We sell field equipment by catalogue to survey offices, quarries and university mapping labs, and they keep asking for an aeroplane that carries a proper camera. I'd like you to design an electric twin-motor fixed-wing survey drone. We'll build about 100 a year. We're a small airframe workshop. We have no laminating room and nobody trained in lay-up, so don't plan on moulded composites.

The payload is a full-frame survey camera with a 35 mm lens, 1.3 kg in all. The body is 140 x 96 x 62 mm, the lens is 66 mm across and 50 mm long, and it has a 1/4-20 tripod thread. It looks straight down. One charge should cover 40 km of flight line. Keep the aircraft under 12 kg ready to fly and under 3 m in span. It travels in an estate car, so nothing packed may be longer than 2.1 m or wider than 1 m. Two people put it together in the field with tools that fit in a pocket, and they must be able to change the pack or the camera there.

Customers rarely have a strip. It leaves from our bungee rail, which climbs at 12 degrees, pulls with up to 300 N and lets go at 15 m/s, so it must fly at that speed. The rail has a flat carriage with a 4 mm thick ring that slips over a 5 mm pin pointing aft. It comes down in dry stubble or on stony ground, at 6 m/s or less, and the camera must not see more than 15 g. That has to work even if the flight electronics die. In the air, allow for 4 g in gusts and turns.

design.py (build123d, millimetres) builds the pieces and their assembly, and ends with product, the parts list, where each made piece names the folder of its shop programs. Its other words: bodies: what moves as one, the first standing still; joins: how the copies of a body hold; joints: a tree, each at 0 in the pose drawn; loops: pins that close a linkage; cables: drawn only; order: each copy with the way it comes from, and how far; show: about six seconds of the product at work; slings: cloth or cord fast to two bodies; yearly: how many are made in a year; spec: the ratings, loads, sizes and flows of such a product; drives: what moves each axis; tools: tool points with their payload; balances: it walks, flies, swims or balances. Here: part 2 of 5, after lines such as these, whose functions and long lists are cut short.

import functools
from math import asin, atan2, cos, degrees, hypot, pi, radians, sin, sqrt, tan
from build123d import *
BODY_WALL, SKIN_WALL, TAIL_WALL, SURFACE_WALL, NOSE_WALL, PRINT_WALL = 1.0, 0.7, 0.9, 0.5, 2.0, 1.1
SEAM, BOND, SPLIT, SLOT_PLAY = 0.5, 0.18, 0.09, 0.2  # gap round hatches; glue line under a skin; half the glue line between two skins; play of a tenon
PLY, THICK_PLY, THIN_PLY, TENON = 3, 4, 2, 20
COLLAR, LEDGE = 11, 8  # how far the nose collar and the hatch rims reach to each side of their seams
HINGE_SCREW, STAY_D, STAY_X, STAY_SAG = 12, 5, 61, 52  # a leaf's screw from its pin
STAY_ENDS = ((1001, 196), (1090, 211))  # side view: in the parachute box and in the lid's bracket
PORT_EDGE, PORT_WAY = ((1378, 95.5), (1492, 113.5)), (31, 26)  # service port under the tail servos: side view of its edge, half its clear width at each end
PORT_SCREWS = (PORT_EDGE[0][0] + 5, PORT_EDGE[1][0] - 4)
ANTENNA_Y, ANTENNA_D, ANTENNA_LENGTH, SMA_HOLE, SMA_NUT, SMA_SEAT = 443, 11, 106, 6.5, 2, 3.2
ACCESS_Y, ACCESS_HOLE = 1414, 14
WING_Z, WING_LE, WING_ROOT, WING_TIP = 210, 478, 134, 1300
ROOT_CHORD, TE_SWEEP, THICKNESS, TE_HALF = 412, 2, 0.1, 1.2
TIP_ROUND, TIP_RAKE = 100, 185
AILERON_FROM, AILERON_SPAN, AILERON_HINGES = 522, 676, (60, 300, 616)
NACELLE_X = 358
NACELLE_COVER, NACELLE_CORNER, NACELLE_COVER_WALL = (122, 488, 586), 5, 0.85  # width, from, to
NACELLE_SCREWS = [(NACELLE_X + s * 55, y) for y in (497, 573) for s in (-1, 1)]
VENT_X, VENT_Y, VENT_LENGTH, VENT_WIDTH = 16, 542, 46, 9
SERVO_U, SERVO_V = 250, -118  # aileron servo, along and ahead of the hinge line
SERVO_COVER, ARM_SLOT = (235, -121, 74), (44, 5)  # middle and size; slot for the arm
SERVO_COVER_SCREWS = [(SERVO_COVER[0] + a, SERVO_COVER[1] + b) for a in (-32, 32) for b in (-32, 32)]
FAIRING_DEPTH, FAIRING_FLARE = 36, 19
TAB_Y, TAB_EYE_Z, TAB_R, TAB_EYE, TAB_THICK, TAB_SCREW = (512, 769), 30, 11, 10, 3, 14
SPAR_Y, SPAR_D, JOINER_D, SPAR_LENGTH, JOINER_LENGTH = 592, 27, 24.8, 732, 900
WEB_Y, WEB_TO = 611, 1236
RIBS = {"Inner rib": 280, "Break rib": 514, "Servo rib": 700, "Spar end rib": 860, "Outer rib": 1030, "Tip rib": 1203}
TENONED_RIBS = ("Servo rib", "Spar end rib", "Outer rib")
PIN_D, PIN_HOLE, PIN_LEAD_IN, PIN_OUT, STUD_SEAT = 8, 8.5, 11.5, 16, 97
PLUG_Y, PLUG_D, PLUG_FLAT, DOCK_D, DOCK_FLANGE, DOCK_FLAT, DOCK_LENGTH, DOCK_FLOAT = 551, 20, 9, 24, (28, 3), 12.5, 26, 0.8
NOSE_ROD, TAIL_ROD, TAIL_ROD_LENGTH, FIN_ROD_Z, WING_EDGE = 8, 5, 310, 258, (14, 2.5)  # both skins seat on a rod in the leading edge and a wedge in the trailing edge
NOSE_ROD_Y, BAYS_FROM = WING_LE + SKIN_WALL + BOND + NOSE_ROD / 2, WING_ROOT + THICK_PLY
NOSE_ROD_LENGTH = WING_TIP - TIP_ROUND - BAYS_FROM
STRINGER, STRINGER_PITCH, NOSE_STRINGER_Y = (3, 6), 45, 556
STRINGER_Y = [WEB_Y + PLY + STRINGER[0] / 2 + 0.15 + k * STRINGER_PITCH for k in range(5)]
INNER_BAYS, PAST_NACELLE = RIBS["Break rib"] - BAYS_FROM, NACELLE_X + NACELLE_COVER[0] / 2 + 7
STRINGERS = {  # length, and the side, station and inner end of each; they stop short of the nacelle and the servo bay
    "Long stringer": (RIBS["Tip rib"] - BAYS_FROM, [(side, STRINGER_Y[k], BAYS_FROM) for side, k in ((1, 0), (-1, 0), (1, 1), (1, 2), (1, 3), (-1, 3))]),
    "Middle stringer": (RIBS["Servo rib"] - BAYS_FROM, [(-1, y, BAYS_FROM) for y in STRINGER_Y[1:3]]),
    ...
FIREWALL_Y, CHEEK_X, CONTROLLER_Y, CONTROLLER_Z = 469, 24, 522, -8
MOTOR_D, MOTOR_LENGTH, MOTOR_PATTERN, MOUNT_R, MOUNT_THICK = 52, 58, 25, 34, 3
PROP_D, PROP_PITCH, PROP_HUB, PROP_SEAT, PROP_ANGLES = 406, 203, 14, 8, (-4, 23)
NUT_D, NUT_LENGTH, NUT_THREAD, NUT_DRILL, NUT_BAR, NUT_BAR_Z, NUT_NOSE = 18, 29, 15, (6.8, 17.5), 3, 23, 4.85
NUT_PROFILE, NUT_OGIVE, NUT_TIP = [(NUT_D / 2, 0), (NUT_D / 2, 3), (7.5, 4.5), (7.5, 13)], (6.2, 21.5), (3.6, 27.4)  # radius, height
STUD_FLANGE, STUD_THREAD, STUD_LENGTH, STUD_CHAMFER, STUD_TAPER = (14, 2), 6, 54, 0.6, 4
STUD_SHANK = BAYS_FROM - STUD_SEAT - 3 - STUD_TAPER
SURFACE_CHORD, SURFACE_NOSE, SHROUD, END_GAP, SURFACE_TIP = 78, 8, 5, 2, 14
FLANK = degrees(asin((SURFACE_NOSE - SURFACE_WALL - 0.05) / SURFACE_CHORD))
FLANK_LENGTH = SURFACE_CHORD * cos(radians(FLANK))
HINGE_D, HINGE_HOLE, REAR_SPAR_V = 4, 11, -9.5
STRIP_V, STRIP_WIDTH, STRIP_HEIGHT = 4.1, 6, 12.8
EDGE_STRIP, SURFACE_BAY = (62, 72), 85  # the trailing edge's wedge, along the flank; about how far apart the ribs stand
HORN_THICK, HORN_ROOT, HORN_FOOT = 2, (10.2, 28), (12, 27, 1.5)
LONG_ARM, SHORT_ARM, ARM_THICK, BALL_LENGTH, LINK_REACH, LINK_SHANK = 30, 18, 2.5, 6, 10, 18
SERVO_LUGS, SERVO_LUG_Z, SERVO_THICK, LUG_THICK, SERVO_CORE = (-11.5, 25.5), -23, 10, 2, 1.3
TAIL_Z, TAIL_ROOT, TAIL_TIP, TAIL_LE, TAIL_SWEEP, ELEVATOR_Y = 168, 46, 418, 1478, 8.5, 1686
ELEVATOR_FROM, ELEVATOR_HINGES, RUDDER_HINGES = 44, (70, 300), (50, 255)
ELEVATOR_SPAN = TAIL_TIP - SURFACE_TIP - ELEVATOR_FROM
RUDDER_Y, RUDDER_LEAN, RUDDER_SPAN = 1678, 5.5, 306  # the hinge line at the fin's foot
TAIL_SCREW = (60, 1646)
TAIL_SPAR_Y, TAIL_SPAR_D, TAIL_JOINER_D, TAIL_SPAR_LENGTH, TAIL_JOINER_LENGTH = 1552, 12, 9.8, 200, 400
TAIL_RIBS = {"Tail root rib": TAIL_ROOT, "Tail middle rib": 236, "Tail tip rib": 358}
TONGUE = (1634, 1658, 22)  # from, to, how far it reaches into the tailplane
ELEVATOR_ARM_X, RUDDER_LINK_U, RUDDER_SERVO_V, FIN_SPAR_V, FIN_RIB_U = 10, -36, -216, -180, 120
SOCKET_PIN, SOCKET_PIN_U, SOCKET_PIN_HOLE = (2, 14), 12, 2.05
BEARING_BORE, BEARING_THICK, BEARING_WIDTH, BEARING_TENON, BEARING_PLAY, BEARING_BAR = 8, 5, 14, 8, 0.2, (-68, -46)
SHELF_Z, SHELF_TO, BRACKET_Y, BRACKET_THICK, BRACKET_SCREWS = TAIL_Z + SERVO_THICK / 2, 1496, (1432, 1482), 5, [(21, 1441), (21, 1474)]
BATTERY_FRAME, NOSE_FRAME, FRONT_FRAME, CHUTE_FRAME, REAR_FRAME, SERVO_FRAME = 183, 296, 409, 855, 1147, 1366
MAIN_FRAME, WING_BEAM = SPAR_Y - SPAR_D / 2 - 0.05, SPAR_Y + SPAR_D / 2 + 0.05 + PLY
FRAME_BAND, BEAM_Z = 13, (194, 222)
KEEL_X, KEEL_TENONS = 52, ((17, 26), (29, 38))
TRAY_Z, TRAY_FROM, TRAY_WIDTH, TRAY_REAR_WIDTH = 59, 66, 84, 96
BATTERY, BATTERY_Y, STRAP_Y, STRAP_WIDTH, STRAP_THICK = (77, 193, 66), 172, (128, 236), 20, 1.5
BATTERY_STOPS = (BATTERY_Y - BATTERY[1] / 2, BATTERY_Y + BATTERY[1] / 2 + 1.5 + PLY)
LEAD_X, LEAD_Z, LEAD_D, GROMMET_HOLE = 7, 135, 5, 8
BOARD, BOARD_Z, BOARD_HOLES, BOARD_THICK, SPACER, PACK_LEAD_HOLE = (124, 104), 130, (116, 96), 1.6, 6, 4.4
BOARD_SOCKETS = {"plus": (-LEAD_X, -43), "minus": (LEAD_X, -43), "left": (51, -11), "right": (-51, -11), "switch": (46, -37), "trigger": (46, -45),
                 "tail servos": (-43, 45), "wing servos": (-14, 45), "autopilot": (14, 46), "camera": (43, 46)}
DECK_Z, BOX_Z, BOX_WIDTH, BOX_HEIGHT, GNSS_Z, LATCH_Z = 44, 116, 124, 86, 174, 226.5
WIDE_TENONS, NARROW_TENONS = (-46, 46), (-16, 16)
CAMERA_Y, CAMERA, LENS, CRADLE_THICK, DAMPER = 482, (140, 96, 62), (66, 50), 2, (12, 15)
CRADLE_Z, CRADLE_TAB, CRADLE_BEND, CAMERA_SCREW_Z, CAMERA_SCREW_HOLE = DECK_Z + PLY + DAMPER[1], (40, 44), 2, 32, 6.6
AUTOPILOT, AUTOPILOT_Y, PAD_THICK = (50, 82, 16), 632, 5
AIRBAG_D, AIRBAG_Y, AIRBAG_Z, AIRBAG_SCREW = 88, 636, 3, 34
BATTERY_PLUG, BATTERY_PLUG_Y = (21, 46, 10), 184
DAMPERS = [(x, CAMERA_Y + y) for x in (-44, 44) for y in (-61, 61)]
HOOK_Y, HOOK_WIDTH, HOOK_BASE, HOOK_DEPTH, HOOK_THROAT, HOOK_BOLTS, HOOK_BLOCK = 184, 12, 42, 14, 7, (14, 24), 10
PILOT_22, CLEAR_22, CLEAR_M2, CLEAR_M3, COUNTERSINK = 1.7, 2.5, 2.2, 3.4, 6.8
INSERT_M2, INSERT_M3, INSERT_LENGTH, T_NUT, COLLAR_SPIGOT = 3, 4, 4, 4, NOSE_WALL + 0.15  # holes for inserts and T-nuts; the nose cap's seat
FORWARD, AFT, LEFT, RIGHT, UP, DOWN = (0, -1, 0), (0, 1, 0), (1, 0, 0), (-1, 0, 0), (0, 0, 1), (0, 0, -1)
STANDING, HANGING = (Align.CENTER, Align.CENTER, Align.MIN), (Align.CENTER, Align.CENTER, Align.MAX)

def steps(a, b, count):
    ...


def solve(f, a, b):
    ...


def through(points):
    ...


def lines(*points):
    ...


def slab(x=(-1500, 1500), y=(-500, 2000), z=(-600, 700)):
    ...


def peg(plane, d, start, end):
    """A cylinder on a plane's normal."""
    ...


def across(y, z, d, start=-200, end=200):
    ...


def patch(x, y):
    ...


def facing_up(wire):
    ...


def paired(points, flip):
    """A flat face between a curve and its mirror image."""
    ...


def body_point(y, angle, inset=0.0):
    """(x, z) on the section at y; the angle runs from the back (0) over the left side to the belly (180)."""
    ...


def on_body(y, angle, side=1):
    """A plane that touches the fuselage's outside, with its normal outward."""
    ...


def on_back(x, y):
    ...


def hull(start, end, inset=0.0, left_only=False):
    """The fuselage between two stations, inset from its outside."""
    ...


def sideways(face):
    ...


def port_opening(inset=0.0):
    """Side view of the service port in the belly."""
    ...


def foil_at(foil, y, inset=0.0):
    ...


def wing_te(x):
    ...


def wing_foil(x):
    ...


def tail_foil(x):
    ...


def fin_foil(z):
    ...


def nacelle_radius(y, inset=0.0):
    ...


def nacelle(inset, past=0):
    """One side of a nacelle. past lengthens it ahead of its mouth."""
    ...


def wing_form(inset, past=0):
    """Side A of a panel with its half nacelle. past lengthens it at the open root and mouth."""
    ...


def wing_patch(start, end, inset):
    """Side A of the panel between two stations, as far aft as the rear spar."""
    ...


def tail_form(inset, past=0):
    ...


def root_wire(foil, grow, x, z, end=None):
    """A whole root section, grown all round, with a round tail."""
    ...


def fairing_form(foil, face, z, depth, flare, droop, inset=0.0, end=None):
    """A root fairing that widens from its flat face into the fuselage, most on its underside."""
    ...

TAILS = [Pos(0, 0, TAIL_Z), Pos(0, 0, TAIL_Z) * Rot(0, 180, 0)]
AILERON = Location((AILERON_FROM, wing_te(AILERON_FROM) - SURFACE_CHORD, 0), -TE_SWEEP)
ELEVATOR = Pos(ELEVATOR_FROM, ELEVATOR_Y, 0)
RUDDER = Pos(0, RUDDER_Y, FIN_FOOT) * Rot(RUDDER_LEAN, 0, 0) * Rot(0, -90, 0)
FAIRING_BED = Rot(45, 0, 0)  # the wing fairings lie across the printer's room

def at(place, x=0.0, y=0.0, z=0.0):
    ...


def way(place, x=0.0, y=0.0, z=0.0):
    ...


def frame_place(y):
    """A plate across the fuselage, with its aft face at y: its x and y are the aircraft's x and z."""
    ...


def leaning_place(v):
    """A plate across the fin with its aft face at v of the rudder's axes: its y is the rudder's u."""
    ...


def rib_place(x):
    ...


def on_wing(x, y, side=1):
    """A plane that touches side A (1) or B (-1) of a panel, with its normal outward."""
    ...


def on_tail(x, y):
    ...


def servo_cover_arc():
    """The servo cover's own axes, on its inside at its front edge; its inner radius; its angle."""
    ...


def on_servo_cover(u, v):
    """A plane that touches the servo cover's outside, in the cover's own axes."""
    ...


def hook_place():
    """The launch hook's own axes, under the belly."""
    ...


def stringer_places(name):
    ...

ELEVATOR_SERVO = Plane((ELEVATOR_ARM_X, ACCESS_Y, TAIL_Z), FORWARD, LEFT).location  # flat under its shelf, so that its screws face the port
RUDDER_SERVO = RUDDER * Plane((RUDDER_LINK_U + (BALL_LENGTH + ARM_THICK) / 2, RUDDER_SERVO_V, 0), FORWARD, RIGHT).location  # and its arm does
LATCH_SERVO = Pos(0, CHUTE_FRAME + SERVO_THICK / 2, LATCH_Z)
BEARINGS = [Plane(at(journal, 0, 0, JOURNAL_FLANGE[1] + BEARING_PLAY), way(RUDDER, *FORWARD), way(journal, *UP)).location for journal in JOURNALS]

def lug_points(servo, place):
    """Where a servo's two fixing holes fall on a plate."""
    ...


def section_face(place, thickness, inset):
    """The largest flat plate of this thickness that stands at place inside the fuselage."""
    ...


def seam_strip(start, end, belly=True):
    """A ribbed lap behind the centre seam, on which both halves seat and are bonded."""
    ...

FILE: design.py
def make_hook_block():
    with BuildPart() as block:
        add(hull(BATTERY_FRAME - 20, BATTERY_FRAME + 60, BODY_WALL + BOND) & slab((-15, 15), (BATTERY_FRAME, HOOK_Y + HOOK_BASE), (0, 40)))
        add(hook_place() * slab((-30, 30), (-20, 50), (HOOK_BLOCK, 50)), mode=Mode.SUBTRACT)
        add(seam_strip(HOOK_Y + HOOK_BASE - 1, NOSE_FRAME - PLY))
        add([peg(Plane(hook_place() * Pos(0, y, 0)), CLEAR_M3, -2, HOOK_BLOCK + 2) for y in HOOK_BOLTS], mode=Mode.SUBTRACT)
        with BuildSketch(Plane(hook_place()).offset(HOOK_BLOCK - 2.4)):  # pockets for ISO 4032 M3 nuts
            with Locations(*((0, y) for y in HOOK_BOLTS)):
                RegularPolygon(2.9, 6, major_radius=False)
        extrude(amount=4, mode=Mode.SUBTRACT)
    return block.part


def make_antenna_pad():
    seat = on_back(0, ANTENNA_Y)
    with BuildPart() as pad:
        add(hull(ANTENNA_Y - 30, ANTENNA_Y + 30, BODY_WALL + BOND) & peg(seat, 28, -SMA_SEAT - 1.5, 2))
        add(peg(seat, SMA_HOLE, -8, 2), mode=Mode.SUBTRACT)
        with BuildSketch(seat.offset(-SMA_SEAT)):  # keeps the SMA jack's 8 mm hexagon from turning
            RegularPolygon(4.15, 6, major_radius=False)
        extrude(amount=-3, mode=Mode.SUBTRACT)
    return pad.part


def port_screw_planes():
    return [on_body(y, 180) for y in PORT_SCREWS]


def make_port_ring():
    (start, _), (end, _), outer = *PORT_EDGE, BODY_WALL + BOND
    room = hull(start - 22, end + 22, outer + PRINT_WALL).cut(*(peg(plane, 6.5, -7.5, 0) for plane in port_screw_planes()))
    plan = facing_up(Wire.make_polygon([(PORT_WAY[0], start + 5), (PORT_WAY[1], end - 5), (-PORT_WAY[1], end - 5), (-PORT_WAY[0], start + 5)]))
    opening = Solid.extrude(plan.fillet_2d(4, plan.vertices()), (0, 0, TAIL_Z)).cut(*(peg(plane, 9, -40, 10) for plane in port_screw_planes()))
    with BuildPart() as ring:
        add(hull(start - 20, end + 20, outer) & sideways(port_opening(-LEDGE)))
        add([room, opening], mode=Mode.SUBTRACT)
        add([peg(plane, PILOT_22, -9, 0) for plane in port_screw_planes()], mode=Mode.SUBTRACT)
    return ring.part


def make_port_cover():
    (start, _), (end, _) = PORT_EDGE
    with BuildPart() as cover:
        add(hull(start - 20, end + 20) & sideways(port_opening(SEAM)))
        add(hull(start - 22, end + 22, BODY_WALL + BOND / 2), mode=Mode.SUBTRACT)
        add([peg(plane, CLEAR_22, -3, 1) for plane in port_screw_planes()], mode=Mode.SUBTRACT)
    return cover.part


# ---------------------------------------------------------------- root fairings
def tab_outline(play=0.0):
    with BuildSketch() as outline:
        with Locations((0, (TAB_EYE_Z + 2) / 2)):
            SlotCenterToCenter(TAB_EYE_Z - 2, 2 * (TAB_R + play), rotation=90)
        SlotCenterToCenter(2 * TAB_SCREW, 12 + 2 * play)
    return outline.sketch


def make_eye_tab():
    with BuildPart() as tab:
        extrude(tab_outline(), TAB_THICK)
        with Locations((0, 0, TAB_THICK)):
            CounterSinkHole(PIN_HOLE / 2, PIN_LEAD_IN / 2, counter_sink_angle=90)
            with Locations((0, TAB_EYE_Z)):
                Hole(TAB_EYE / 2)
            with GridLocations(2 * TAB_SCREW, 0, 2, 1):
                CounterSinkHole(CLEAR_M3 / 2, COUNTERSINK / 2, counter_sink_angle=90)
        fillet(edges().filter_by(GeomType.CIRCLE).filter_by(lambda e: abs(e.radius - TAB_EYE / 2) < 0.01), 1)  # spares the harness tape
    return tab.part


def d_face(d, flat):
    """A circle with a flat on its +x side."""
    with BuildSketch() as outline:
        Circle(d / 2)
        split(bisect_by=Plane.YZ.offset(flat), keep=Keep.BOTTOM)
    return outline.sketch


@functools.cache
def wing_fairing():
    form = (wing_foil(WING_ROOT), WING_ROOT - 0.1, WING_Z, FAIRING_DEPTH, FAIRING_FLARE, 0.85)
    seat = WING_ROOT - 0.1 - TAB_THICK
    inserts = [y + s * TAB_SCREW for y in TAB_Y for s in (1, -1)]
    bosses = [across(SPAR_Y, WING_Z, SPAR_D + 5), across(PLUG_Y, WING_Z, DOCK_D + 3), across(PLUG_Y, WING_Z, DOCK_FLANGE[0] + 3, WING_ROOT - 6), across(TAB_Y[0], WING_Z, PIN_D + 6), across(TAB_Y[1], WING_Z, 2 * PIN_D - 0.2)]
    pads = [slab((seat - 2, 200), (y - 22, y + 22)) for y in TAB_Y] + [across(y, WING_Z, 9, seat - 9) for y in inserts]
    webs = [slab(y=(y + s * 20 - 0.8, y + s * 20 + 0.8)) for y in TAB_Y for s in (1, -1)]
    with BuildPart() as fairing:
        add(fairing_form(*form))
        add(fairing_form(*form, PRINT_WALL).cut(*bosses, *pads, *webs), mode=Mode.SUBTRACT)
        add(hull(430, 940, -0.05), mode=Mode.SUBTRACT)
        add(across(TAB_Y[1], WING_Z, 2 * PIN_D, STUD_SEAT, seat - 1))
        for y in TAB_Y:
            extrude(rib_place(seat) * Pos(y, WING_Z) * tab_outline(0.35), 5, mode=Mode.SUBTRACT)
        extrude(rib_place(WING_ROOT - 0.2 - DOCK_FLANGE[1]) * Pos(PLUG_Y, WING_Z) * d_face(DOCK_FLANGE[0] + 0.2, DOCK_FLAT + 0.1), 5, mode=Mode.SUBTRACT)
        bores = [across(SPAR_Y, WING_Z, SPAR_D + 0.2), across(PLUG_Y, WING_Z, DOCK_D + 0.2), across(TAB_Y[0], WING_Z, PIN_HOLE, WING_ROOT - PIN_OUT - 2), across(TAB_Y[1], WING_Z, PIN_HOLE)]
        add(bores + [across(y, WING_Z, INSERT_M3, seat - 7) for y in inserts], mode=Mode.SUBTRACT)
    return fairing.part


def make_wing_fairing_left():
    with BuildPart() as fairing:
        add(wing_fairing().transform_shape(Matrix(FAIRING_BED.wrapped.Transformation())))
    return fairing.part


def make_wing_fairing_right():
    with BuildPart() as fairing:
        add(make_wing_fairing_left().mirror(Plane.YZ))
    return fairing.part


def tail_fairing(side):
    """The left fairing; its tongue takes the tailplane's screw from above (1) or from below (-1)."""
    form = (tail_foil(TAIL_ROOT), TAIL_ROOT - 0.1, TAIL_Z, 18, 9, 0)
    end = ELEVATOR_Y - 20
    inside = Solid.make_loft([root_wire(tail_foil(x), -TAIL_WALL - 0.35, x, TAIL_Z, end) for x in (TAIL_ROOT - 3, TAIL_ROOT + 30)], ruled=True)
    screw = (TAILS[0] * peg(on_tail(*TAIL_SCREW), PILOT_22, -9, 0))
    with BuildPart() as fairing:
        add(fairing_form(*form, end=end) & slab(y=(1400, ELEVATOR_Y - SURFACE_NOSE - 2)))
        add(fairing_form(*form, 0.9, end - 6).cut(across(TAIL_SPAR_Y, TAIL_Z, TAIL_JOINER_D + 6)), mode=Mode.SUBTRACT)
        add(hull(1440, 1700, -0.05), mode=Mode.SUBTRACT)
        add(inside & slab((TAIL_ROOT - 0.6, TAIL_ROOT + TONGUE[2]), TONGUE[:2]))
        add([across(TAIL_SPAR_Y, TAIL_Z, TAIL_JOINER_D + 0.2), screw if side > 0 else screw.mirror(Plane.XY.offset(TAIL_Z))], mode=Mode.SUBTRACT)
    return fairing.part


def make_tail_fairing_left():
    return tail_fairing(1)


def make_tail_fairing_right():
    with BuildPart() as fairing:
        add(tail_fairing(-1).mirror(Plane.YZ))
    return fairing.part


# ---------------------------------------------------------------- frames and decks
def mortises(z, thickness=PLY, xs=(-30, 30)):
    return [patch((x - (TENON + SLOT_PLAY) / 2, x + (TENON + SLOT_PLAY) / 2), (z - SLOT_PLAY / 2, z + thickness + SLOT_PLAY / 2)) for x in xs]


def bar(z0, z1):
    return patch((-150, 150), (z0, z1))


def frame_piece(place, bars=(), cuts=(), holes=(), band=FRAME_BAND, thickness=PLY, fin=None):
    """A ring inside the fuselage, with bars across it; cuts and round holes (x, y, d) go through all."""
    with BuildPart() as frame:
        with BuildSketch():
            add(section_face(place, thickness, BODY_WALL + BOND))
            if fin:
                add(fin)
            add(section_face(place, thickness, BODY_WALL + band) - list(bars), mode=Mode.SUBTRACT)
            for cut in cuts:
                add(cut, mode=Mode.SUBTRACT)
            for x, y, d in holes:
                with Locations((x, y)):
                    Circle(d / 2, mode=Mode.SUBTRACT)
        extrude(amount=thickness)
    return frame.part


def tray_seat():
    return patch((-(TRAY_WIDTH + SLOT_PLAY) / 2, (TRAY_WIDTH + SLOT_PLAY) / 2), (TRAY_Z, TRAY_Z + 10))


def make_battery_frame():
    """Carries the tray under the middle of the pack."""
    with BuildPart() as frame:
        with BuildSketch():
            add(section_face(frame_place(BATTERY_FRAME), PLY, BODY_WALL + SPLIT) & bar(0, TRAY_Z + PLY))
            add(tray_seat(), mode=Mode.SUBTRACT)
            with Locations((0, TRAY_Z - 17)):
                SlotOverall(44, 14, mode=Mode.SUBTRACT)
        extrude(amount=PLY)
    return frame.part


def make_nose_frame():
    bars = [bar(TRAY_Z - 12, TRAY_Z + PLY), patch((-8, 8), (0, TRAY_Z - 5)), bar(LEAD_Z - 8, LEAD_Z + 8)]
    mouths = [patch((x - 3, x + 3), (LEAD_Z, LEAD_Z + 9)) for x in (-LEAD_X, LEAD_X)]  # the grommets pull out upward, with the board's leads
    return frame_piece(frame_place(NOSE_FRAME), bars, [tray_seat(), *mouths], [(x, LEAD_Z, GROMMET_HOLE) for x in (-LEAD_X, LEAD_X)])


def keel_mortises(bay):
    low, high = KEEL_TENONS[bay]
    return [patch((x - (PLY + SLOT_PLAY) / 2, x + (PLY + SLOT_PLAY) / 2), (low - SLOT_PLAY / 2, high + SLOT_PLAY / 2)) for x in (KEEL_X, -KEEL_X)]


def make_front_frame():
    """The power board stands on its front face, with its screws towards the nose opening."""
    posts = [patch((x - 5, x + 5), (TRAY_Z, 300)) for x in (BOARD_HOLES[0] / 2, -BOARD_HOLES[0] / 2)]
    cuts = mortises(TRAY_Z) + mortises(DECK_Z, xs=WIDE_TENONS) + keel_mortises(0)
    return frame_piece(frame_place(FRONT_FRAME), [bar(0, TRAY_Z + 9), *posts], cuts, [(x, BOARD_Z + z, T_NUT) for x, z in board_holes()] + [(0, 38, 36)])


def make_main_frame():
    bars = [bar(0, DECK_Z + 14), bar(BEAM_Z[0], 300)]
    return frame_piece(frame_place(MAIN_FRAME), bars, mortises(DECK_Z, xs=WIDE_TENONS + NARROW_TENONS) + keel_mortises(0) + keel_mortises(1) + [bar(BEAM_Z[1], 300)], band=18)


# Under the canopy 10.9 kg sink at 5.4 m/s, 160 J. The airbag stops them in 200 mm with 1.2 kN at most, 11 g, on the belly between the front and chute frames.
# A keel beam then bears 350 N, 12 N m or 20 MPa, and the main frame's floor 15 N m or 10 MPa.
def keel_beam(start, end, bay):
    """Stands between belly and deck, tenoned through two frames."""
    def belly(y):
        return body_point(y, solve(lambda a: body_point(y, a, BODY_WALL + SPLIT)[0] - KEEL_X - PLY / 2, 90, 180), BODY_WALL + SPLIT)[1]

    foot = [(y, belly(y)) for y in steps(start, end, 6)]
    with BuildPart() as beam:
        with BuildSketch():
            add(facing_up(Wire([through(foot), *lines(foot[-1], (end, DECK_Z), (start, DECK_Z), foot[0])])))
            add(patch((start - PLY, end + PLY), KEEL_TENONS[bay]))
        extrude(amount=PLY)
    return beam.part


def make_camera_keel():
    return keel_beam(FRONT_FRAME, MAIN_FRAME - PLY, 0)


def make_avionics_keel():
    return keel_beam(MAIN_FRAME, CHUTE_FRAME - PLY, 1)


def make_wing_beam():
    with BuildPart() as beam:
        with BuildSketch():
            add(section_face(frame_place(WING_BEAM), PLY, BODY_WALL + BOND) & bar(BEAM_Z[0] - 30, BEAM_Z[1]))
            with Locations((0, BEAM_Z[0] - 30)):
                RectangleRounded(190, 60, 24, mode=Mode.SUBTRACT)
        extrude(amount=PLY)
    return beam.part


def box_mortises():
    middle = BOX_Z + THIN_PLY + BOX_HEIGHT / 2
    sides = [patch((x - (THIN_PLY + SLOT_PLAY) / 2, x + (THIN_PLY + SLOT_PLAY) / 2), (middle - TENON - SLOT_PLAY / 2, middle + TENON + SLOT_PLAY / 2)) for x in ((BOX_WIDTH + THIN_PLY) / 2, -(BOX_WIDTH + THIN_PLY) / 2)]
    return mortises(BOX_Z, THIN_PLY) + sides


def make_chute_frame():
    place = frame_place(CHUTE_FRAME)
    holes = [(*p, CLEAR_M2) for p in lug_points(LATCH_SERVO, place)] + [(x, 146, 36) for x in (-36, 36)] + [(x, z, 22) for x in (-81, 81) for z in (140, 176)] + [(-42, 197, 16)]
    cuts = mortises(DECK_Z, xs=NARROW_TENONS) + mortises(GNSS_Z, xs=NARROW_TENONS) + box_mortises() + keel_mortises(1)
    return frame_piece(place, [bar(0, DECK_Z + 9), bar(BOX_Z - 7, LATCH_Z - 10)], cuts, holes)


def make_rear_frame():
    return frame_piece(frame_place(REAR_FRAME), [bar(BOX_Z - 7, BOX_Z + BOX_HEIGHT)], box_mortises(), [(x, z, 32) for x in (-39, 0, 39) for z in (142, 180)], band=10)


def make_servo_frame():
    return frame_piece(frame_place(SERVO_FRAME), [bar(SHELF_Z - 6, SHELF_Z + PLY + 6)], mortises(SHELF_Z), band=8)


def make_servo_shelf():
    """Spans the boom and is bonded to both sides, so that the pushrods pull in its plane."""
    def half(y):
        return min(body_point(y, solve(lambda a: body_point(y, a)[1] - z, 0, 180), BODY_WALL + SPLIT)[0] for z in (SHELF_Z, SHELF_Z + PLY))

    holes = [(p, CLEAR_M2) for p in lug_points(ELEVATOR_SERVO, Location())] + [(p, T_NUT) for p in BRACKET_SCREWS]
    with BuildPart() as shelf:
        with BuildSketch():
            add(paired([(half(y), y) for y in steps(SERVO_FRAME, SHELF_TO, 6)], lambda x, y: (-x, y)))
            add([patch((x - TENON / 2, x + TENON / 2), (SERVO_FRAME - PLY, SERVO_FRAME + 1)) for x in (-30, 30)])
            add(rounded_patch((-28, SERVO_THICK / 2 + BRACKET_THICK + 0.5), (BRACKET_Y[0] - 0.5, SHELF_TO + 10), 2), mode=Mode.SUBTRACT)  # the rudder's servo, arm and rod
            add(rounded_patch((2, 34), (SERVO_FRAME + 10, ACCESS_Y + 6), 10), mode=Mode.SUBTRACT)
            with Locations((half(ACCESS_Y), ACCESS_Y)):
                Circle(ACCESS_HOLE / 2, mode=Mode.SUBTRACT)
            for p, d in holes:
                with Locations(p):
                    Circle(d / 2, mode=Mode.SUBTRACT)
        extrude(amount=PLY)
    return shelf.part


def make_servo_bracket():
    """The rudder's servo is screwed to it on the bench, and goes up through the port with it."""
    face, lugs = SERVO_THICK / 2, [at(RUDDER_SERVO, x, 0, SERVO_LUG_Z) for x in SERVO_LUGS]
    with BuildPart() as bracket:
        with BuildSketch(Plane.YZ.offset(face)):
            Polygon((BRACKET_Y[0], SHELF_Z - PLY), (BRACKET_Y[1], SHELF_Z - PLY), (BRACKET_Y[1], lugs[0].Z + 4), (BRACKET_Y[0], lugs[1].Z + 4), align=None)
            with Locations((sum(BRACKET_Y) / 2, lugs[0].Z + 2)):
                RectangleRounded(22, 40, 8, mode=Mode.SUBTRACT)
        extrude(amount=BRACKET_THICK)
        add(slab((face, BRACKET_SCREWS[0][0] + 4.5), BRACKET_Y, (SHELF_Z - PLY, SHELF_Z)))
        add([across(p.Y, p.Z, PILOT_22) for p in lugs] + [peg(Plane((*p, SHELF_Z)), CLEAR_M3, -5, 1) for p in BRACKET_SCREWS], mode=Mode.SUBTRACT)
    return bracket.part


def fin_half(u, v):
    """Half the room inside the fin at a point of the rudder's axes."""
    p = at(RUDDER, u, v)
    return foil_at(fin_foil(p.Z), p.Y, BODY_WALL + BOND)


def fin_face(v, thickness, top):
    start = -18 - v * tan(radians(RUDDER_LEAN))
    return paired([(min(fin_half(u, v), fin_half(u, v - thickness)), u) for u in steps(start, top, 10)], lambda x, y: (-x, y))


def fin_rib_mortise():
    return patch((-3 - SLOT_PLAY / 2, 3 + SLOT_PLAY / 2), (FIN_RIB_U - SLOT_PLAY / 2, FIN_RIB_U + PLY + SLOT_PLAY / 2))


def make_fin_spar():
    return frame_piece(leaning_place(FIN_SPAR_V), cuts=[fin_rib_mortise()], holes=[(0, u, 14) for u in (40, 64, 88)], band=7, fin=fin_face(FIN_SPAR_V, PLY, FIN_RIB_U + 14))


def bearing_mortise(bearing):
    """In the fin post, for the tenon of a shaft's bearing."""
    play = SLOT_PLAY / 2
    a, b = ((leaning_place(REAR_SPAR_V).inverse() * bearing * Pos(0, s * (BEARING_TENON / 2 + play), z)).position for s, z in ((-1, -play), (1, BEARING_THICK + play)))
    return patch(sorted((a.X, b.X)), sorted((a.Y, b.Y)))


def make_fin_post():
    fin = fin_face(REAR_SPAR_V, THICK_PLY, RUDDER_SPAN - 18)
    bars, cuts = [bar(*BEARING_BAR), patch((-8, 8), (BEARING_BAR[0], 0))], [fin_rib_mortise(), *map(bearing_mortise, BEARINGS)]
    return frame_piece(leaning_place(REAR_SPAR_V), bars, cuts, [(0, u, HINGE_D + 0.1) for u in RUDDER_HINGES], band=6.5, thickness=THICK_PLY, fin=fin)


def shaft_bearing(place):
    """Stands on the fin post beside a lever, and takes its pushrod's force off the shaft."""
    reach = (RUDDER.inverse() * place).position.Y - REAR_SPAR_V
    with BuildPart() as bearing:
        with BuildSketch():
            Circle(BEARING_WIDTH / 2)
            Rectangle(reach, BEARING_WIDTH, align=(Align.MIN, Align.CENTER))
            Rectangle(reach + THICK_PLY, BEARING_TENON, align=(Align.MIN, Align.CENTER))
        extrude(amount=BEARING_THICK)
        Hole(BEARING_BORE / 2)
        chamfer(edges().filter_by(GeomType.CIRCLE).filter_by(lambda e: e.radius < BEARING_WIDTH / 2 - 1), 0.3)
    return bearing.part


def make_elevator_bearing():
    return shaft_bearing(BEARINGS[0])


def make_rudder_bearing():
    return shaft_bearing(BEARINGS[1])


def make_fin_rib():
    start, end = FIN_SPAR_V, REAR_SPAR_V - THICK_PLY
    with BuildPart() as rib:
        with BuildSketch():
            add(paired([(v, min(fin_half(FIN_RIB_U, v), fin_half(FIN_RIB_U + PLY, v))) for v in steps(start, end, 10)], lambda x, y: (x, -y)))
            add(patch((start - PLY, end + THICK_PLY - 0.5), (-3, 3)))
            with Locations(((start + end) / 2 - 8, 0)):
                SlotOverall(110, 11, mode=Mode.SUBTRACT)
        extrude(amount=PLY)
    return rib.part


def deck_outline(start, end, width, front=True, xs=(-30, 30)):
    """A flat plate between two frames, with tenons through them."""
    return patch((-width / 2, width / 2), (start, end)) + [patch((x - TENON / 2, x + TENON / 2), (start - PLY * front, end + PLY)) for x in xs]


def board_holes():
    return [(x * BOARD_HOLES[0] / 2, y * BOARD_HOLES[1] / 2) for x in (-1, 1) for y in (-1, 1)]


def make_battery_tray():
    with BuildPart() as tray:
        with BuildSketch():
            add(deck_outline(NOSE_FRAME, FRONT_FRAME - PLY, TRAY_REAR_WIDTH, front=False))
            with Locations((0, (TRAY_FROM + NOSE_FRAME + 40) / 2)):
                RectangleRounded(TRAY_WIDTH, NOSE_FRAME + 40 - TRAY_FROM, 24)
            with Locations(*((s * (BATTERY[0] / 2 + 5), y) for s in (1, -1) for y in STRAP_Y)):
                Rectangle(10, STRAP_WIDTH + 1, mode=Mode.SUBTRACT)
            with Locations((0, sum(STRAP_Y) / 2)):
                RectangleRounded(46, 76, 12, mode=Mode.SUBTRACT)
            with Locations((0, FRONT_FRAME - 28)):
                RectangleRounded(64, 32, 12, mode=Mode.SUBTRACT)
            with Locations(*((0, y - PLY / 2) for y in BATTERY_STOPS)):
                Rectangle(2 * TENON + SLOT_PLAY, PLY + SLOT_PLAY, mode=Mode.SUBTRACT)
        extrude(amount=PLY)
    return tray.part


def make_battery_stop():
    with BuildPart() as stop:
        with BuildSketch():
            add(patch((-28, 28), (PLY, 26)) + patch((-TENON, TENON), (0, PLY)))
            fillet(vertices().group_by(Axis.Y)[-1], 8)
        extrude(amount=PLY)
    return stop.part


def make_avionics_deck():
    with BuildPart() as deck:
        with BuildSketch():
            add(deck_outline(MAIN_FRAME, CHUTE_FRAME - PLY, 144, xs=NARROW_TENONS))
            with Locations((0, 794)):
                RectangleRounded(92, 92, 24, mode=Mode.SUBTRACT)
            with Locations((0, 708)):
                RectangleRounded(62, 56, 16, mode=Mode.SUBTRACT)
            with Locations((-38, 600), (38, 600)):
                RectangleRounded(18, 26, 8, mode=Mode.SUBTRACT)
            with Locations((-AIRBAG_SCREW, AIRBAG_Y), (AIRBAG_SCREW, AIRBAG_Y)):
                Circle(CLEAR_M3 / 2, mode=Mode.SUBTRACT)
        extrude(amount=PLY)
    return deck.part


def make_camera_deck():
    with BuildPart() as deck:
        with BuildSketch():
            add(deck_outline(FRONT_FRAME, MAIN_FRAME - PLY, 112, xs=WIDE_TENONS))
            with Locations((0, CAMERA_Y)):
                RectangleRounded(78, 128, 34, mode=Mode.SUBTRACT)
            with Locations(*DAMPERS):
                Circle(CLEAR_M3 / 2, mode=Mode.SUBTRACT)
        extrude(amount=PLY)
    return deck.part


def make_receiver_shelf():
    with BuildPart() as shelf:
        with BuildSketch():
            add(deck_outline(CHUTE_FRAME - 66, CHUTE_FRAME - PLY, 62, front=False, xs=NARROW_TENONS))
            fillet(vertices().group_by(Axis.Y)[0], 26)
        extrude(amount=PLY)
    return shelf.part


def make_chute_box_floor():
    with BuildPart() as floor:
        with BuildSketch():
            add(deck_outline(CHUTE_FRAME, REAR_FRAME - PLY, BOX_WIDTH + 2 * THIN_PLY))
            with Locations((0, (CHUTE_FRAME + REAR_FRAME) / 2)):
                with GridLocations(56, 66, 2, 4):
                    RectangleRounded(48, 56, 12, mode=Mode.SUBTRACT)
        extrude(amount=THIN_PLY)
    return floor.part


def make_chute_box_side():
    with BuildPart() as side:
        with BuildSketch():
            add(patch((CHUTE_FRAME, REAR_FRAME - PLY), (-BOX_HEIGHT / 2, BOX_HEIGHT / 2)) + patch((CHUTE_FRAME - PLY, REAR_FRAME), (-TENON, TENON)))
            with Locations(((CHUTE_FRAME + REAR_FRAME) / 2, 0)):
                with GridLocations(66, 0, 4, 1):
                    RectangleRounded(57, 68, 14, mode=Mode.SUBTRACT)
            with Locations((STAY_ENDS[0][0], STAY_ENDS[0][1] - BOX_Z - THIN_PLY - BOX_HEIGHT / 2)):
                Circle(STAY_D / 2 + 0.1, mode=Mode.SUBTRACT)
        extrude(amount=THIN_PLY)
    return side.part


def cradle_outline():
    """The cradle's base about the lens axis, cut back where its upright rises."""
    with BuildSketch() as outline:
        RectangleRounded(104, 138, 8)
        Circle(LENS[0] / 2 + 3, mode=Mode.SUBTRACT)
        with Locations((0, CAMERA[1] / 2 - CRADLE_BEND - 2)):
            Rectangle(CRADLE_TAB[0] + 6, 40, align=(Align.CENTER, Align.MIN), mode=Mode.SUBTRACT)
            Rectangle(CRADLE_TAB[0], 2, align=(Align.CENTER, Align.MIN))
        with Locations(*((x, y - CAMERA_Y) for x, y in DAMPERS)):
            Circle(CLEAR_M3 / 2, mode=Mode.SUBTRACT)
    return outline.sketch


def make_camera_cradle():
    with BuildPart() as cradle:
        extrude(cradle_outline(), CRADLE_THICK)
        with BuildSketch(Plane.YZ):
            with BuildLine():
                bend = JernArc((CAMERA[1] / 2 - CRADLE_BEND, CRADLE_THICK / 2), (1, 0), CRADLE_BEND + CRADLE_THICK / 2, 90)
                Line(bend @ 1, ((bend @ 1).X, CRADLE_TAB[1]))
            trace(line_width=CRADLE_THICK)
        extrude(amount=CRADLE_TAB[0] / 2, both=True)
        add(peg(Plane((0, 0, CAMERA_SCREW_Z), z_dir=(0, 1, 0)), CAMERA_SCREW_HOLE, 40, 60), mode=Mode.SUBTRACT)  # for the 1/4-20 camera screw
    return cradle.part


def make_autopilot_pad():
    with BuildPart() as pad:
        with BuildSketch():
            RectangleRounded(AUTOPILOT[0] - 4, AUTOPILOT[1] - 6, 5)
        extrude(amount=PAD_THICK)
    return pad.part


def make_plug_pad():
    with BuildPart() as pad:
        with BuildSketch():
            RectangleRounded(BATTERY_PLUG[0] + 8, BATTERY_PLUG[1] + 8, 5)
        extrude(amount=PAD_THICK)
    return pad.part


def make_power_board():
    with BuildPart() as board:
        with BuildSketch():
            RectangleRounded(*BOARD, 4)
            with Locations(*board_holes()):
                Circle(1.6, mode=Mode.SUBTRACT)
            with Locations(BOARD_SOCKETS["plus"], BOARD_SOCKETS["minus"]):
                Circle(PACK_LEAD_HOLE / 2, mode=Mode.SUBTRACT)
        extrude(amount=BOARD_THICK)
    return board.part


# ---------------------------------------------------------------- wing panel
def rounded_patch(x, y, radius=1.5):
    face = patch(x, y)
    return face.fillet_2d(radius, face.vertices())


def aileron_opening():
    return AILERON * rounded_patch((-END_GAP, AILERON_SPAN + END_GAP), (-SHROUD, SURFACE_CHORD + 12))


def nacelle_opening(inset=0.0):
    width, start, end = NACELLE_COVER
    return rounded_patch((NACELLE_X - width / 2 + inset, NACELLE_X + width / 2 - inset), (start + inset, end - inset), NACELLE_CORNER - inset)


def servo_opening():
    u, v, size = SERVO_COVER
    return AILERON * rounded_patch((u - size / 2, u + size / 2), (v - size / 2, v + size / 2))


def wing_skin(opening):
    with BuildPart() as skin:
        add(wing_form(0))
        add(wing_form(SKIN_WALL, 5), mode=Mode.SUBTRACT)
        extrude([aileron_opening(), opening], 60, both=True, mode=Mode.SUBTRACT)
    return skin.part


def make_wing_skin_a():
    return wing_skin(nacelle_opening())


def make_wing_skin_b():
    with BuildPart() as skin:
        add(wing_skin(servo_opening()).mirror(Plane.XY))
    return skin.part


def rib_face(foil, x, thickness, end, wall=SKIN_WALL, nose=3):
    """A rib that fits between the skins at x, from a blunt nose back to end."""
    foils = foil(x), foil(x + thickness)
    start = max(f[0] for f in foils) + nose
    return paired([(y, min(foil_at(f, y, wall + BOND) for f in foils)) for y in (start + (end - start) * t * (0.25 + 0.75 * t) for t in steps(0, 1, 18))], lambda y, h: (y, -h))


def rib_window(foil, start, end, band=5.5):
    """A lightening hole with round ends."""
    front, back = (foil_at(foil, y) - band for y in (start + 8, end - 5))
    top = [(y, foil_at(foil, y) - band) for y in steps(start + front, end - back, 4)]
    low = [(y, -h) for y, h in top]
    return facing_up(Wire([through(top), Edge.make_three_point_arc(top[-1], (end, 0), low[-1]), through(low[::-1]), Edge.make_three_point_arc(low[0], (start, 0), top[0])]))

def rear_spar_y(x):
    """The front face of the wing's rear spar."""
    return wing_te(x) - SURFACE_CHORD + (REAR_SPAR_V - THICK_PLY) / cos(radians(TE_SWEEP))


def stringer_notches(x):
    """For the stringers that pass through the rib at x."""
    notch = patch((-(STRINGER[0] + SLOT_PLAY) / 2, (STRINGER[0] + SLOT_PLAY) / 2), (-STRINGER[1] - SLOT_PLAY / 2, 3))
    places = [place * Pos(x - place.position.X, 0, 0) for name, (length, _) in STRINGERS.items() for place in stringer_places(name) if 0 < x - place.position.X < length - 1]
    return [Location((place.position.Y, place.position.Z), degrees(atan2(-way(place, *UP).Y, way(place, *UP).Z))) * notch for place in places]


def wing_rib(name):
    x, short = RIBS[name], name in TENONED_RIBS
    foil, end = wing_foil(x), rear_spar_y(x + PLY) if short else wing_te(x) - WING_EDGE[0] - 2
    with BuildPart() as rib:
        with BuildSketch():
            add(rib_face(wing_foil, x, PLY, end, nose=NOSE_ROD - 1.5))
            if short:
                add(patch((end - 1, end + THICK_PLY - 0.5), (-3, 3)))
            for span in ((502, 572), (626, 696)):
                add(rib_window(foil, *span, STRINGER[1] + 4.5), mode=Mode.SUBTRACT)
            add([patch((WEB_Y - SLOT_PLAY / 2, WEB_Y + PLY + SLOT_PLAY / 2), (-30, 0)), *stringer_notches(x)], mode=Mode.SUBTRACT)
            between = sum(STRINGER_Y[2:4]) / 2
            for y, d in ((SPAR_Y, SPAR_D + 0.2 if x < WING_ROOT + SPAR_LENGTH else 22), (NOSE_ROD_Y, NOSE_ROD + 0.2), (between, round(2 * foil_at(foil, between)) - 11)):
                with Locations((y, 0)):
                    Circle(d / 2, mode=Mode.SUBTRACT)
        extrude(amount=PLY)
    return rib.part


def make_inner_rib():
    return wing_rib("Inner rib")


def make_break_rib():
    return wing_rib("Break rib")


def make_servo_rib():
    return wing_rib("Servo rib")


def make_spar_end_rib():
    return wing_rib("Spar end rib")


def make_outer_rib():
    return wing_rib("Outer rib")


def make_tip_rib():
    return wing_rib("Tip rib")


def make_root_rib():
    with BuildPart() as rib:
        with BuildSketch():
            add(rib_face(wing_foil, WING_ROOT, THICK_PLY, wing_te(WING_ROOT) - 24))
            add([rib_window(wing_foil(WING_ROOT), *span, 7.5) for span in ((626, 682), (692, 748))], mode=Mode.SUBTRACT)
            add(patch((WEB_Y - SLOT_PLAY / 2, WEB_Y + PLY + SLOT_PLAY / 2), (-6.1, 6.1)), mode=Mode.SUBTRACT)
            add(Pos(PLUG_Y, 0) * d_face(PLUG_D + 0.2, PLUG_FLAT + 0.1), mode=Mode.SUBTRACT)
            for y, d in ((SPAR_Y, SPAR_D + 0.2), (TAB_Y[0], PIN_D + 0.1), (TAB_Y[1], PIN_D + 0.1)):
                with Locations((y, 0)):
                    Circle(d / 2, mode=Mode.SUBTRACT)
        extrude(amount=THICK_PLY)
    return rib.part


def make_main_web():
    start, stations = WING_ROOT + THICK_PLY, [WING_ROOT, *RIBS.values()]

    def height(x):
        return min(foil_at(wing_foil(x), y, SKIN_WALL + BOND) for y in (WEB_Y, WEB_Y + PLY))

    straight = WING_TIP - TIP_ROUND
    top = [(x, height(x)) for x in (start, straight, straight + 12, straight + 24, WEB_TO)]
    with BuildPart() as web:
        with BuildSketch():
            Polygon(*[(x, -h) for x, h in top], *top[::-1], align=None)
            add(patch((WING_ROOT + 0.5, start), (-6, 6)))
            add([patch((x - SLOT_PLAY / 2, x + PLY + SLOT_PLAY / 2), (0, 30)) for x in RIBS.values()], mode=Mode.SUBTRACT)
            for a, b in zip(stations, stations[1:]):
                count = round((b - a) / 56)
                with Locations(((a + b + PLY) / 2, 0)):
                    with GridLocations((b - a - 14) / count, 0, count, 1):
                        SlotOverall(36, 19, mode=Mode.SUBTRACT)
        extrude(amount=PLY)
    return web.part


def stringer(name):
    with BuildPart() as strip:
        Box(STRINGERS[name][0], *STRINGER, align=(Align.MIN, Align.CENTER, Align.MAX))
    return strip.part


def make_long_stringer():
    return stringer("Long stringer")


def make_middle_stringer():
    return stringer("Middle stringer")


def make_short_stringer():
    return stringer("Short stringer")


def make_inner_nose_stringer():
    return stringer("Inner nose stringer")


def make_outer_nose_stringer():
    return stringer("Outer nose stringer")


def make_wing_nose_rod():
    return tube(NOSE_ROD, 0, NOSE_ROD_LENGTH)


def wedge(section, length):
    """A bevelled strip along +x."""
    with BuildPart() as strip:
        with BuildSketch(Plane.YZ):
            Polygon(*section, align=None)
        extrude(amount=length)
    return strip.part


def wing_edge_section():
    """Measured from the trailing edge."""
    top = [(-ahead, round(foil_at(wing_foil(WING_ROOT), wing_te(WING_ROOT) - ahead, SKIN_WALL + SPLIT), 2)) for ahead in WING_EDGE]
    return [(y, -h) for y, h in top] + top[::-1]


def make_wing_edge_strip():
    return wedge(wing_edge_section(), INNER_BAYS)


def rear_spar(foil, wall, surface, start, end, hinges, ribs):
    """The web that closes a flying surface ahead of its hinge line. ribs: the u of each rib that is tenoned into it."""
    def height(u):
        p = at(surface, u, REAR_SPAR_V)
        return foil_at(foil(p.X), p.Y, wall + BOND)

    with BuildPart() as spar:
        with BuildSketch():
            add(paired([(u, height(u)) for u in steps(start, end, 12)], lambda u, h: (u, -h)))
            with Locations(*((u, 0) for u in hinges)):
                Circle((HINGE_D + 0.1) / 2, mode=Mode.SUBTRACT)
            with Locations(*((u, 0) for u in ribs)):
                Rectangle(PLY + 0.5, 6 + SLOT_PLAY, mode=Mode.SUBTRACT)
        extrude(amount=THICK_PLY)
    return spar.part


def make_wing_rear_spar():
    def u(x, v):
        return (x - AILERON_FROM - v * sin(radians(TE_SWEEP))) / cos(radians(TE_SWEEP))

    ribs = [u(RIBS[name] + PLY / 2, REAR_SPAR_V - THICK_PLY / 2) for name in TENONED_RIBS]
    return rear_spar(wing_foil, SKIN_WALL, AILERON, u(RIBS["Break rib"] + PLY, REAR_SPAR_V - THICK_PLY), u(RIBS["Tip rib"], REAR_SPAR_V), AILERON_HINGES, ribs)


def make_joiner_stop():
    with BuildPart() as stop:
        Cylinder((JOINER_D + 0.05) / 2, PLY, align=STANDING)
        Hole(4)
    return stop.part


def make_root_stud():
    with BuildPart() as stud:
        Cylinder(STUD_FLANGE[0] / 2, STUD_FLANGE[1], align=HANGING)
        Cylinder(PIN_D / 2, STUD_SHANK, align=STANDING)
        with Locations((0, 0, STUD_SHANK)):
            Cone(PIN_D / 2, STUD_THREAD / 2, STUD_TAPER, align=STANDING)
        Cylinder(STUD_THREAD / 2, STUD_LENGTH, align=STANDING)
        chamfer(edges().filter_by(GeomType.CIRCLE).sort_by(Axis.Z)[-1], STUD_CHAMFER)
    return stud.part


# ---------------------------------------------------------------- nacelle
def mount_bolts():
    return [(MOUNT_R * cos(radians(a)), MOUNT_R * sin(radians(a))) for a in (45, 135, 225, 315)]


def motor_bolts():
    return [(x * MOTOR_PATTERN / 2, y * MOTOR_PATTERN / 2) for x in (-1, 1) for y in (-1, 1)]


def make_firewall():
    with BuildPart() as wall:
        with BuildSketch():
            Circle(min(nacelle_radius(y, SKIN_WALL + BOND) for y in (FIREWALL_Y, FIREWALL_Y + THICK_PLY)))
            Circle(9, mode=Mode.SUBTRACT)
            with Locations((0, 32), (0, -32)):  # cooling air and the motor's leads
                SlotOverall(26, 17, mode=Mode.SUBTRACT)
            with Locations((36.5, 0), (-36.5, 0)):
                SlotOverall(22, 9, rotation=90, mode=Mode.SUBTRACT)
            with Locations(*mount_bolts()):
                Circle(T_NUT / 2, mode=Mode.SUBTRACT)
            with GridLocations(2 * CHEEK_X, 0, 2, 1):
                Rectangle(PLY + SLOT_PLAY, TENON + SLOT_PLAY, mode=Mode.SUBTRACT)
        extrude(amount=THICK_PLY)
    return wall.part


def make_nacelle_cheek():
    start = FIREWALL_Y + THICK_PLY
    top = [(start, 19), (540, 19), (SPAR_Y - 18, 16.6), (WEB_Y, 16.6)]
    with BuildPart() as cheek:
        with BuildSketch():
            Polygon(*[(y, -h) for y, h in top], *top[::-1], align=None)
            add(patch((FIREWALL_Y + 0.5, start), (-TENON / 2, TENON / 2)))
            with Locations((SPAR_Y, 0)):
                Circle((SPAR_D + 0.2) / 2, mode=Mode.SUBTRACT)
            with Locations((NOSE_ROD_Y, 0)):
                Circle((NOSE_ROD + 0.2) / 2, mode=Mode.SUBTRACT)
            with Locations((548, 4)):
                SlotOverall(44, 14, mode=Mode.SUBTRACT)
            with Locations((CONTROLLER_Y, CONTROLLER_Z - PLY / 2)):
                Rectangle(2 * TENON + SLOT_PLAY, PLY + SLOT_PLAY, mode=Mode.SUBTRACT)
        extrude(amount=PLY)
    return cheek.part


def make_controller_tray():
    with BuildPart() as tray:
        with BuildSketch():
            Rectangle(2 * CHEEK_X - PLY, 60)
            Rectangle(2 * CHEEK_X + PLY, 2 * TENON)
            SlotOverall(40, 18, rotation=90, mode=Mode.SUBTRACT)
        extrude(amount=PLY)
    return tray.part


def make_motor_mount():  # four M3 on 25 x 25 for the motor's base
    with BuildPart() as mount:
        with BuildSketch():
            Circle(16)
            for angle in (45, 135):
                SlotCenterToCenter(2 * MOUNT_R, 12, rotation=angle)
            Circle(6, mode=Mode.SUBTRACT)
            with Locations(*mount_bolts()):
                Circle(CLEAR_M3 / 2, mode=Mode.SUBTRACT)
        extrude(amount=MOUNT_THICK)
        with Locations((0, 0, MOUNT_THICK)):
            with Locations(*motor_bolts()):
                CounterSinkHole(CLEAR_M3 / 2, COUNTERSINK / 2, counter_sink_angle=90)
    return mount.part


def make_propeller_nut():
    with BuildPart() as nut:
        with BuildSketch(Plane.XZ):
            with BuildLine():
                Polyline((0, NUT_LENGTH), (0, 0), *NUT_PROFILE)
                ThreePointArc(NUT_PROFILE[-1], NUT_OGIVE, NUT_TIP)
                RadiusArc(NUT_TIP, (0, NUT_LENGTH), -NUT_NOSE)
            make_face()
        revolve(axis=Axis.Z)
        Cylinder(PROP_SEAT / 2, 2 * NUT_THREAD, mode=Mode.SUBTRACT)  # M8
        Cylinder(NUT_DRILL[0] / 2, 2 * NUT_DRILL[1], mode=Mode.SUBTRACT)
        with Locations((0, 0, NUT_BAR_Z)):
            Cylinder(NUT_BAR / 2, NUT_D, rotation=(90, 0, 0), mode=Mode.SUBTRACT)  # for a tommy bar
    return nut.part


def nacelle_patch(inset):
    return wing_patch(NACELLE_X - 80, NACELLE_X + 80, inset).fuse(nacelle(inset))


def make_nacelle_cover():
    with BuildPart() as cover:
        extrude(Pos(0, 0, 1) * nacelle_opening(SEAM), 60)
        add(nacelle_patch(0), mode=Mode.INTERSECT)
        add(nacelle_patch(NACELLE_COVER_WALL), mode=Mode.SUBTRACT)
        with BuildSketch():
            with Locations((NACELLE_X - VENT_X, VENT_Y), (NACELLE_X + VENT_X, VENT_Y)):
                SlotOverall(VENT_LENGTH, VENT_WIDTH, rotation=90)
        extrude(amount=60, mode=Mode.SUBTRACT)
        add([peg(on_wing(*p), CLEAR_22, -3, 1) for p in NACELLE_SCREWS], mode=Mode.SUBTRACT)
    return cover.part


def make_nacelle_rim():
    width, start, end = NACELLE_COVER
    outer = SKIN_WALL + BOND - 0.02
    room = nacelle_patch(outer + 2.6).cut(*(peg(on_wing(*p), 6.5, -7.5, 0) for p in NACELLE_SCREWS))
    with BuildPart() as rim:
        add(nacelle_patch(outer) & slab((NACELLE_X - width / 2 - 6, NACELLE_X + width / 2 + 6), (start - 4, end + 4), (1, 60)))
        add(Solid.extrude(Pos(0, 0, 0.5) * nacelle_opening(), (0, 0, 60)) - nacelle_patch(NACELLE_COVER_WALL + 0.05), mode=Mode.SUBTRACT)
        add([room, slab((NACELLE_X - 50.5, NACELLE_X + 50.5), (start + 5, end - 5)), across(NOSE_ROD_Y, 0, NOSE_ROD + 0.4, 0, WING_TIP)], mode=Mode.SUBTRACT)
        add([peg(on_wing(*p), PILOT_22, -9, 0) for p in NACELLE_SCREWS], mode=Mode.SUBTRACT)
    return rim.part


# ---------------------------------------------------------------- aileron servo bay
def make_servo_cover():
    _, radius, angle = servo_cover_arc()
    with BuildPart() as cover:
        edge = Plane.XZ * patch((SEAM - SERVO_COVER[2] / 2, SERVO_COVER[2] / 2 - SEAM), (-SKIN_WALL, 0))
        revolve(edge, Axis((0, 0, radius), (1, 0, 0)), angle)
        with BuildSketch(on_servo_cover(SERVO_U, SERVO_V)):
            SlotOverall(*ARM_SLOT, rotation=90)
        extrude(amount=3, both=True, mode=Mode.SUBTRACT)
        add([peg(on_servo_cover(*p), CLEAR_22, -3, 1) for p in SERVO_COVER_SCREWS], mode=Mode.SUBTRACT)
    return cover.part


def make_servo_cradle():
    u, v, size = SERVO_COVER
    cover, lug_u, floor = servo_cover_arc()[0], SERVO_U + SERVO_LUG_Z, SERVO_THICK / 2
    screws = [Plane(cover * on_servo_cover(*p).location) for p in SERVO_COVER_SCREWS]

    def inside(inset):
        return AILERON.inverse() * wing_patch(690, 830, inset).mirror(Plane.XY)

    posts = [slab((lug_u - 10, lug_u + 10), (y - 1, y + 1)) for y in (v - size / 2 + 2, v + size / 2 - 2)]
    room = inside(SKIN_WALL + BOND + 1.3).cut(*(peg(plane, 6.5, -7.5, 0) for plane in screws), *posts)
    with BuildPart() as cradle:
        add(inside(SKIN_WALL + BOND) & slab((u - size / 2 - 7, u + size / 2 + 7), (v - size / 2 - 7, v + size / 2 + 7), (-40, -1)))
        add(room, mode=Mode.SUBTRACT)
        with BuildSketch(Plane.XY.offset(-40)):
            with Locations((u, v)):
                RectangleRounded(size - 12, size - 12, 14)
        extrude(amount=40, mode=Mode.SUBTRACT)
        add([post & slab(z=(-2, floor + 1)) for post in posts] + [slab((lug_u - 10, lug_u + 10), (v - size / 2 + 1, v + size / 2 - 1), (floor, floor + 1.6))])
        with Locations(*((lug_u, SERVO_V - x, floor) for x in SERVO_LUGS)):
            Cylinder(3, 6, align=STANDING)
            Cylinder(PILOT_22 / 2, 14, mode=Mode.SUBTRACT)
        add([peg(plane, PILOT_22, -9, 0) for plane in screws], mode=Mode.SUBTRACT)
    return cradle.part


# ---------------------------------------------------------------- tailplane
def tail_skin():
    with BuildPart() as skin:
        add(tail_form(0))
        add(tail_form(TAIL_WALL, 5), mode=Mode.SUBTRACT)
    return skin.part


def make_tail_skin_a():
    with BuildPart() as skin:
        add(tail_skin())
        add(peg(on_tail(*TAIL_SCREW), CLEAR_22, -3, 1), mode=Mode.SUBTRACT)
    return skin.part


def make_tail_skin_b():
    with BuildPart() as skin:
        add(tail_skin().mirror(Plane.XY))
    return skin.part


def tail_rib(name):
    x, root = TAIL_RIBS[name], name == "Tail root rib"
    end = TONGUE[0] - 0.5 if root else ELEVATOR_Y + REAR_SPAR_V - THICK_PLY
    with BuildPart() as rib:
        with BuildSketch():
            add(rib_face(tail_foil, x, PLY, end, TAIL_WALL, TAIL_WALL + TAIL_ROD + 0.3 if name == "Tail middle rib" else 3))
            if not root:
                add(patch((end - 1, end + THICK_PLY - 0.5), (-3, 3)))
            add(rib_window(tail_foil(x), TAIL_SPAR_Y + 14, end - 10, 4.8), mode=Mode.SUBTRACT)
            if x < TAIL_ROOT + TAIL_SPAR_LENGTH:
                with Locations((TAIL_SPAR_Y, 0)):
                    Circle((TAIL_SPAR_D + 0.1) / 2, mode=Mode.SUBTRACT)
        extrude(amount=PLY)
    return rib.part


def make_tail_root_rib():
    return tail_rib("Tail root rib")


def make_tail_middle_rib():
    return tail_rib("Tail middle rib")


def make_tail_tip_rib():
    return tail_rib("Tail tip rib")


def make_tail_rear_spar():
    ribs = [TAIL_RIBS[name] + PLY / 2 - ELEVATOR_FROM for name in ("Tail middle rib", "Tail tip rib")]
    return rear_spar(tail_foil, TAIL_WALL - BOND / 2, ELEVATOR, TAIL_ROOT + 0.5 - ELEVATOR_FROM, ribs[-1] + 8, ELEVATOR_HINGES, ribs)


def make_tail_nose_rod():  # the fin has one too
    return tube(TAIL_ROD, 0, TAIL_ROD_LENGTH)


# ---------------------------------------------------------------- control surfaces
def flank_point(radius, along, side=1):
    """A point of a flank that leaves the nose at this radius."""
    s, c = sin(radians(FLANK)), cos(radians(FLANK))
    return radius * s + along * c, side * (radius * c - along * s)


def surface_face(radius, along):
    top, low = ([flank_point(radius, a, side) for a in (0, along)] for side in (1, -1))
    return facing_up(Wire([Edge.make_three_point_arc(top[0], (-radius, 0), low[0]), *lines(*low, top[1], top[0])]))


def horn_slot():
    """u and distance along the flank of the slot for an aileron's horn."""
    face = SERVO_U + ARM_THICK / 2
    return (face - HORN_THICK - 0.1, face + 0.1), (HORN_ROOT[0] - 1, HORN_ROOT[1] + 0.2)


def surface_skin(span, hinges, horn=False):
    inner = SURFACE_NOSE - SURFACE_WALL
    with BuildPart() as skin:
        with BuildSketch(Plane.YZ):
            with BuildLine():
                for side in (1, -1):
                    Polyline(*(flank_point(r, a, side) for r, a in ((inner, 0), (inner, FLANK_LENGTH), (SURFACE_NOSE, FLANK_LENGTH), (SURFACE_NOSE, 0))))
                for r in (inner, SURFACE_NOSE):
                    ThreePointArc(flank_point(r, 0), (-r, 0), flank_point(r, 0, -1))
            make_face()
        extrude(amount=span)
        with BuildSketch(Plane.XZ):
            with Locations(*((u, 0) for u in hinges)):
                Circle(HINGE_HOLE / 2)
        extrude(amount=SURFACE_NOSE + 1, mode=Mode.SUBTRACT)
        if horn:
            add(Rot(FLANK, 0, 0) * slab(*horn_slot(), (-10, -6)), mode=Mode.SUBTRACT)
    return skin.part


def make_aileron_skin():
    return surface_skin(AILERON_SPAN, AILERON_HINGES, horn=True)


def make_elevator_skin():
    return surface_skin(ELEVATOR_SPAN, ELEVATOR_HINGES)


def make_rudder_skin():
    return surface_skin(RUDDER_SPAN, RUDDER_HINGES)


def spar_holes(hinges, pinned):
    return [(u, HINGE_D + 0.1) for u in hinges] + [(SOCKET_PIN_U, SOCKET_PIN_HOLE)] * pinned


def surface_spar(span, hinges, pinned=True):
    with BuildPart() as spar:
        Box(span - 2 * PLY, STRIP_WIDTH, STRIP_HEIGHT, align=(Align.MIN, Align.CENTER, Align.CENTER))
        for u, d in spar_holes(hinges, pinned):
            with Locations((u - PLY, 0, 0)):
                Cylinder(d / 2, STRIP_WIDTH, rotation=(90, 0, 0), mode=Mode.SUBTRACT)
    return spar.part


def make_aileron_spar():
    return surface_spar(AILERON_SPAN, AILERON_HINGES, pinned=False)


def make_elevator_spar():
    return surface_spar(ELEVATOR_SPAN, ELEVATOR_HINGES)


def make_rudder_spar():
    return surface_spar(RUDDER_SPAN, RUDDER_HINGES)


def inside_flanks(start, end):
    """The section of a control surface's room between two distances along its flanks."""
    top = [tuple(round(c, 2) for c in flank_point(SURFACE_NOSE - SURFACE_WALL - SPLIT, along)) for along in (start, end)]
    return [(v, -h) for v, h in top] + top[::-1]


def edge_strip(span):  # both flanks are bonded to it, which closes the section
    return wedge(inside_flanks(*EDGE_STRIP), span - 2 * PLY)


def make_aileron_edge_strip():
    return edge_strip(AILERON_SPAN)


def make_elevator_edge_strip():
    return edge_strip(ELEVATOR_SPAN)


def make_rudder_edge_strip():
    return edge_strip(RUDDER_SPAN)


def rib_stations(span):
    return steps(0, span, round(span / SURFACE_BAY))[1:-1]


def make_surface_rib():
    with BuildPart() as rib:
        with BuildSketch():
            Polygon(*inside_flanks(0, EDGE_STRIP[0]), align=None)
            split(bisect_by=Plane.YZ.offset(STRIP_V + STRIP_WIDTH))
        extrude(amount=THIN_PLY)
    return rib.part
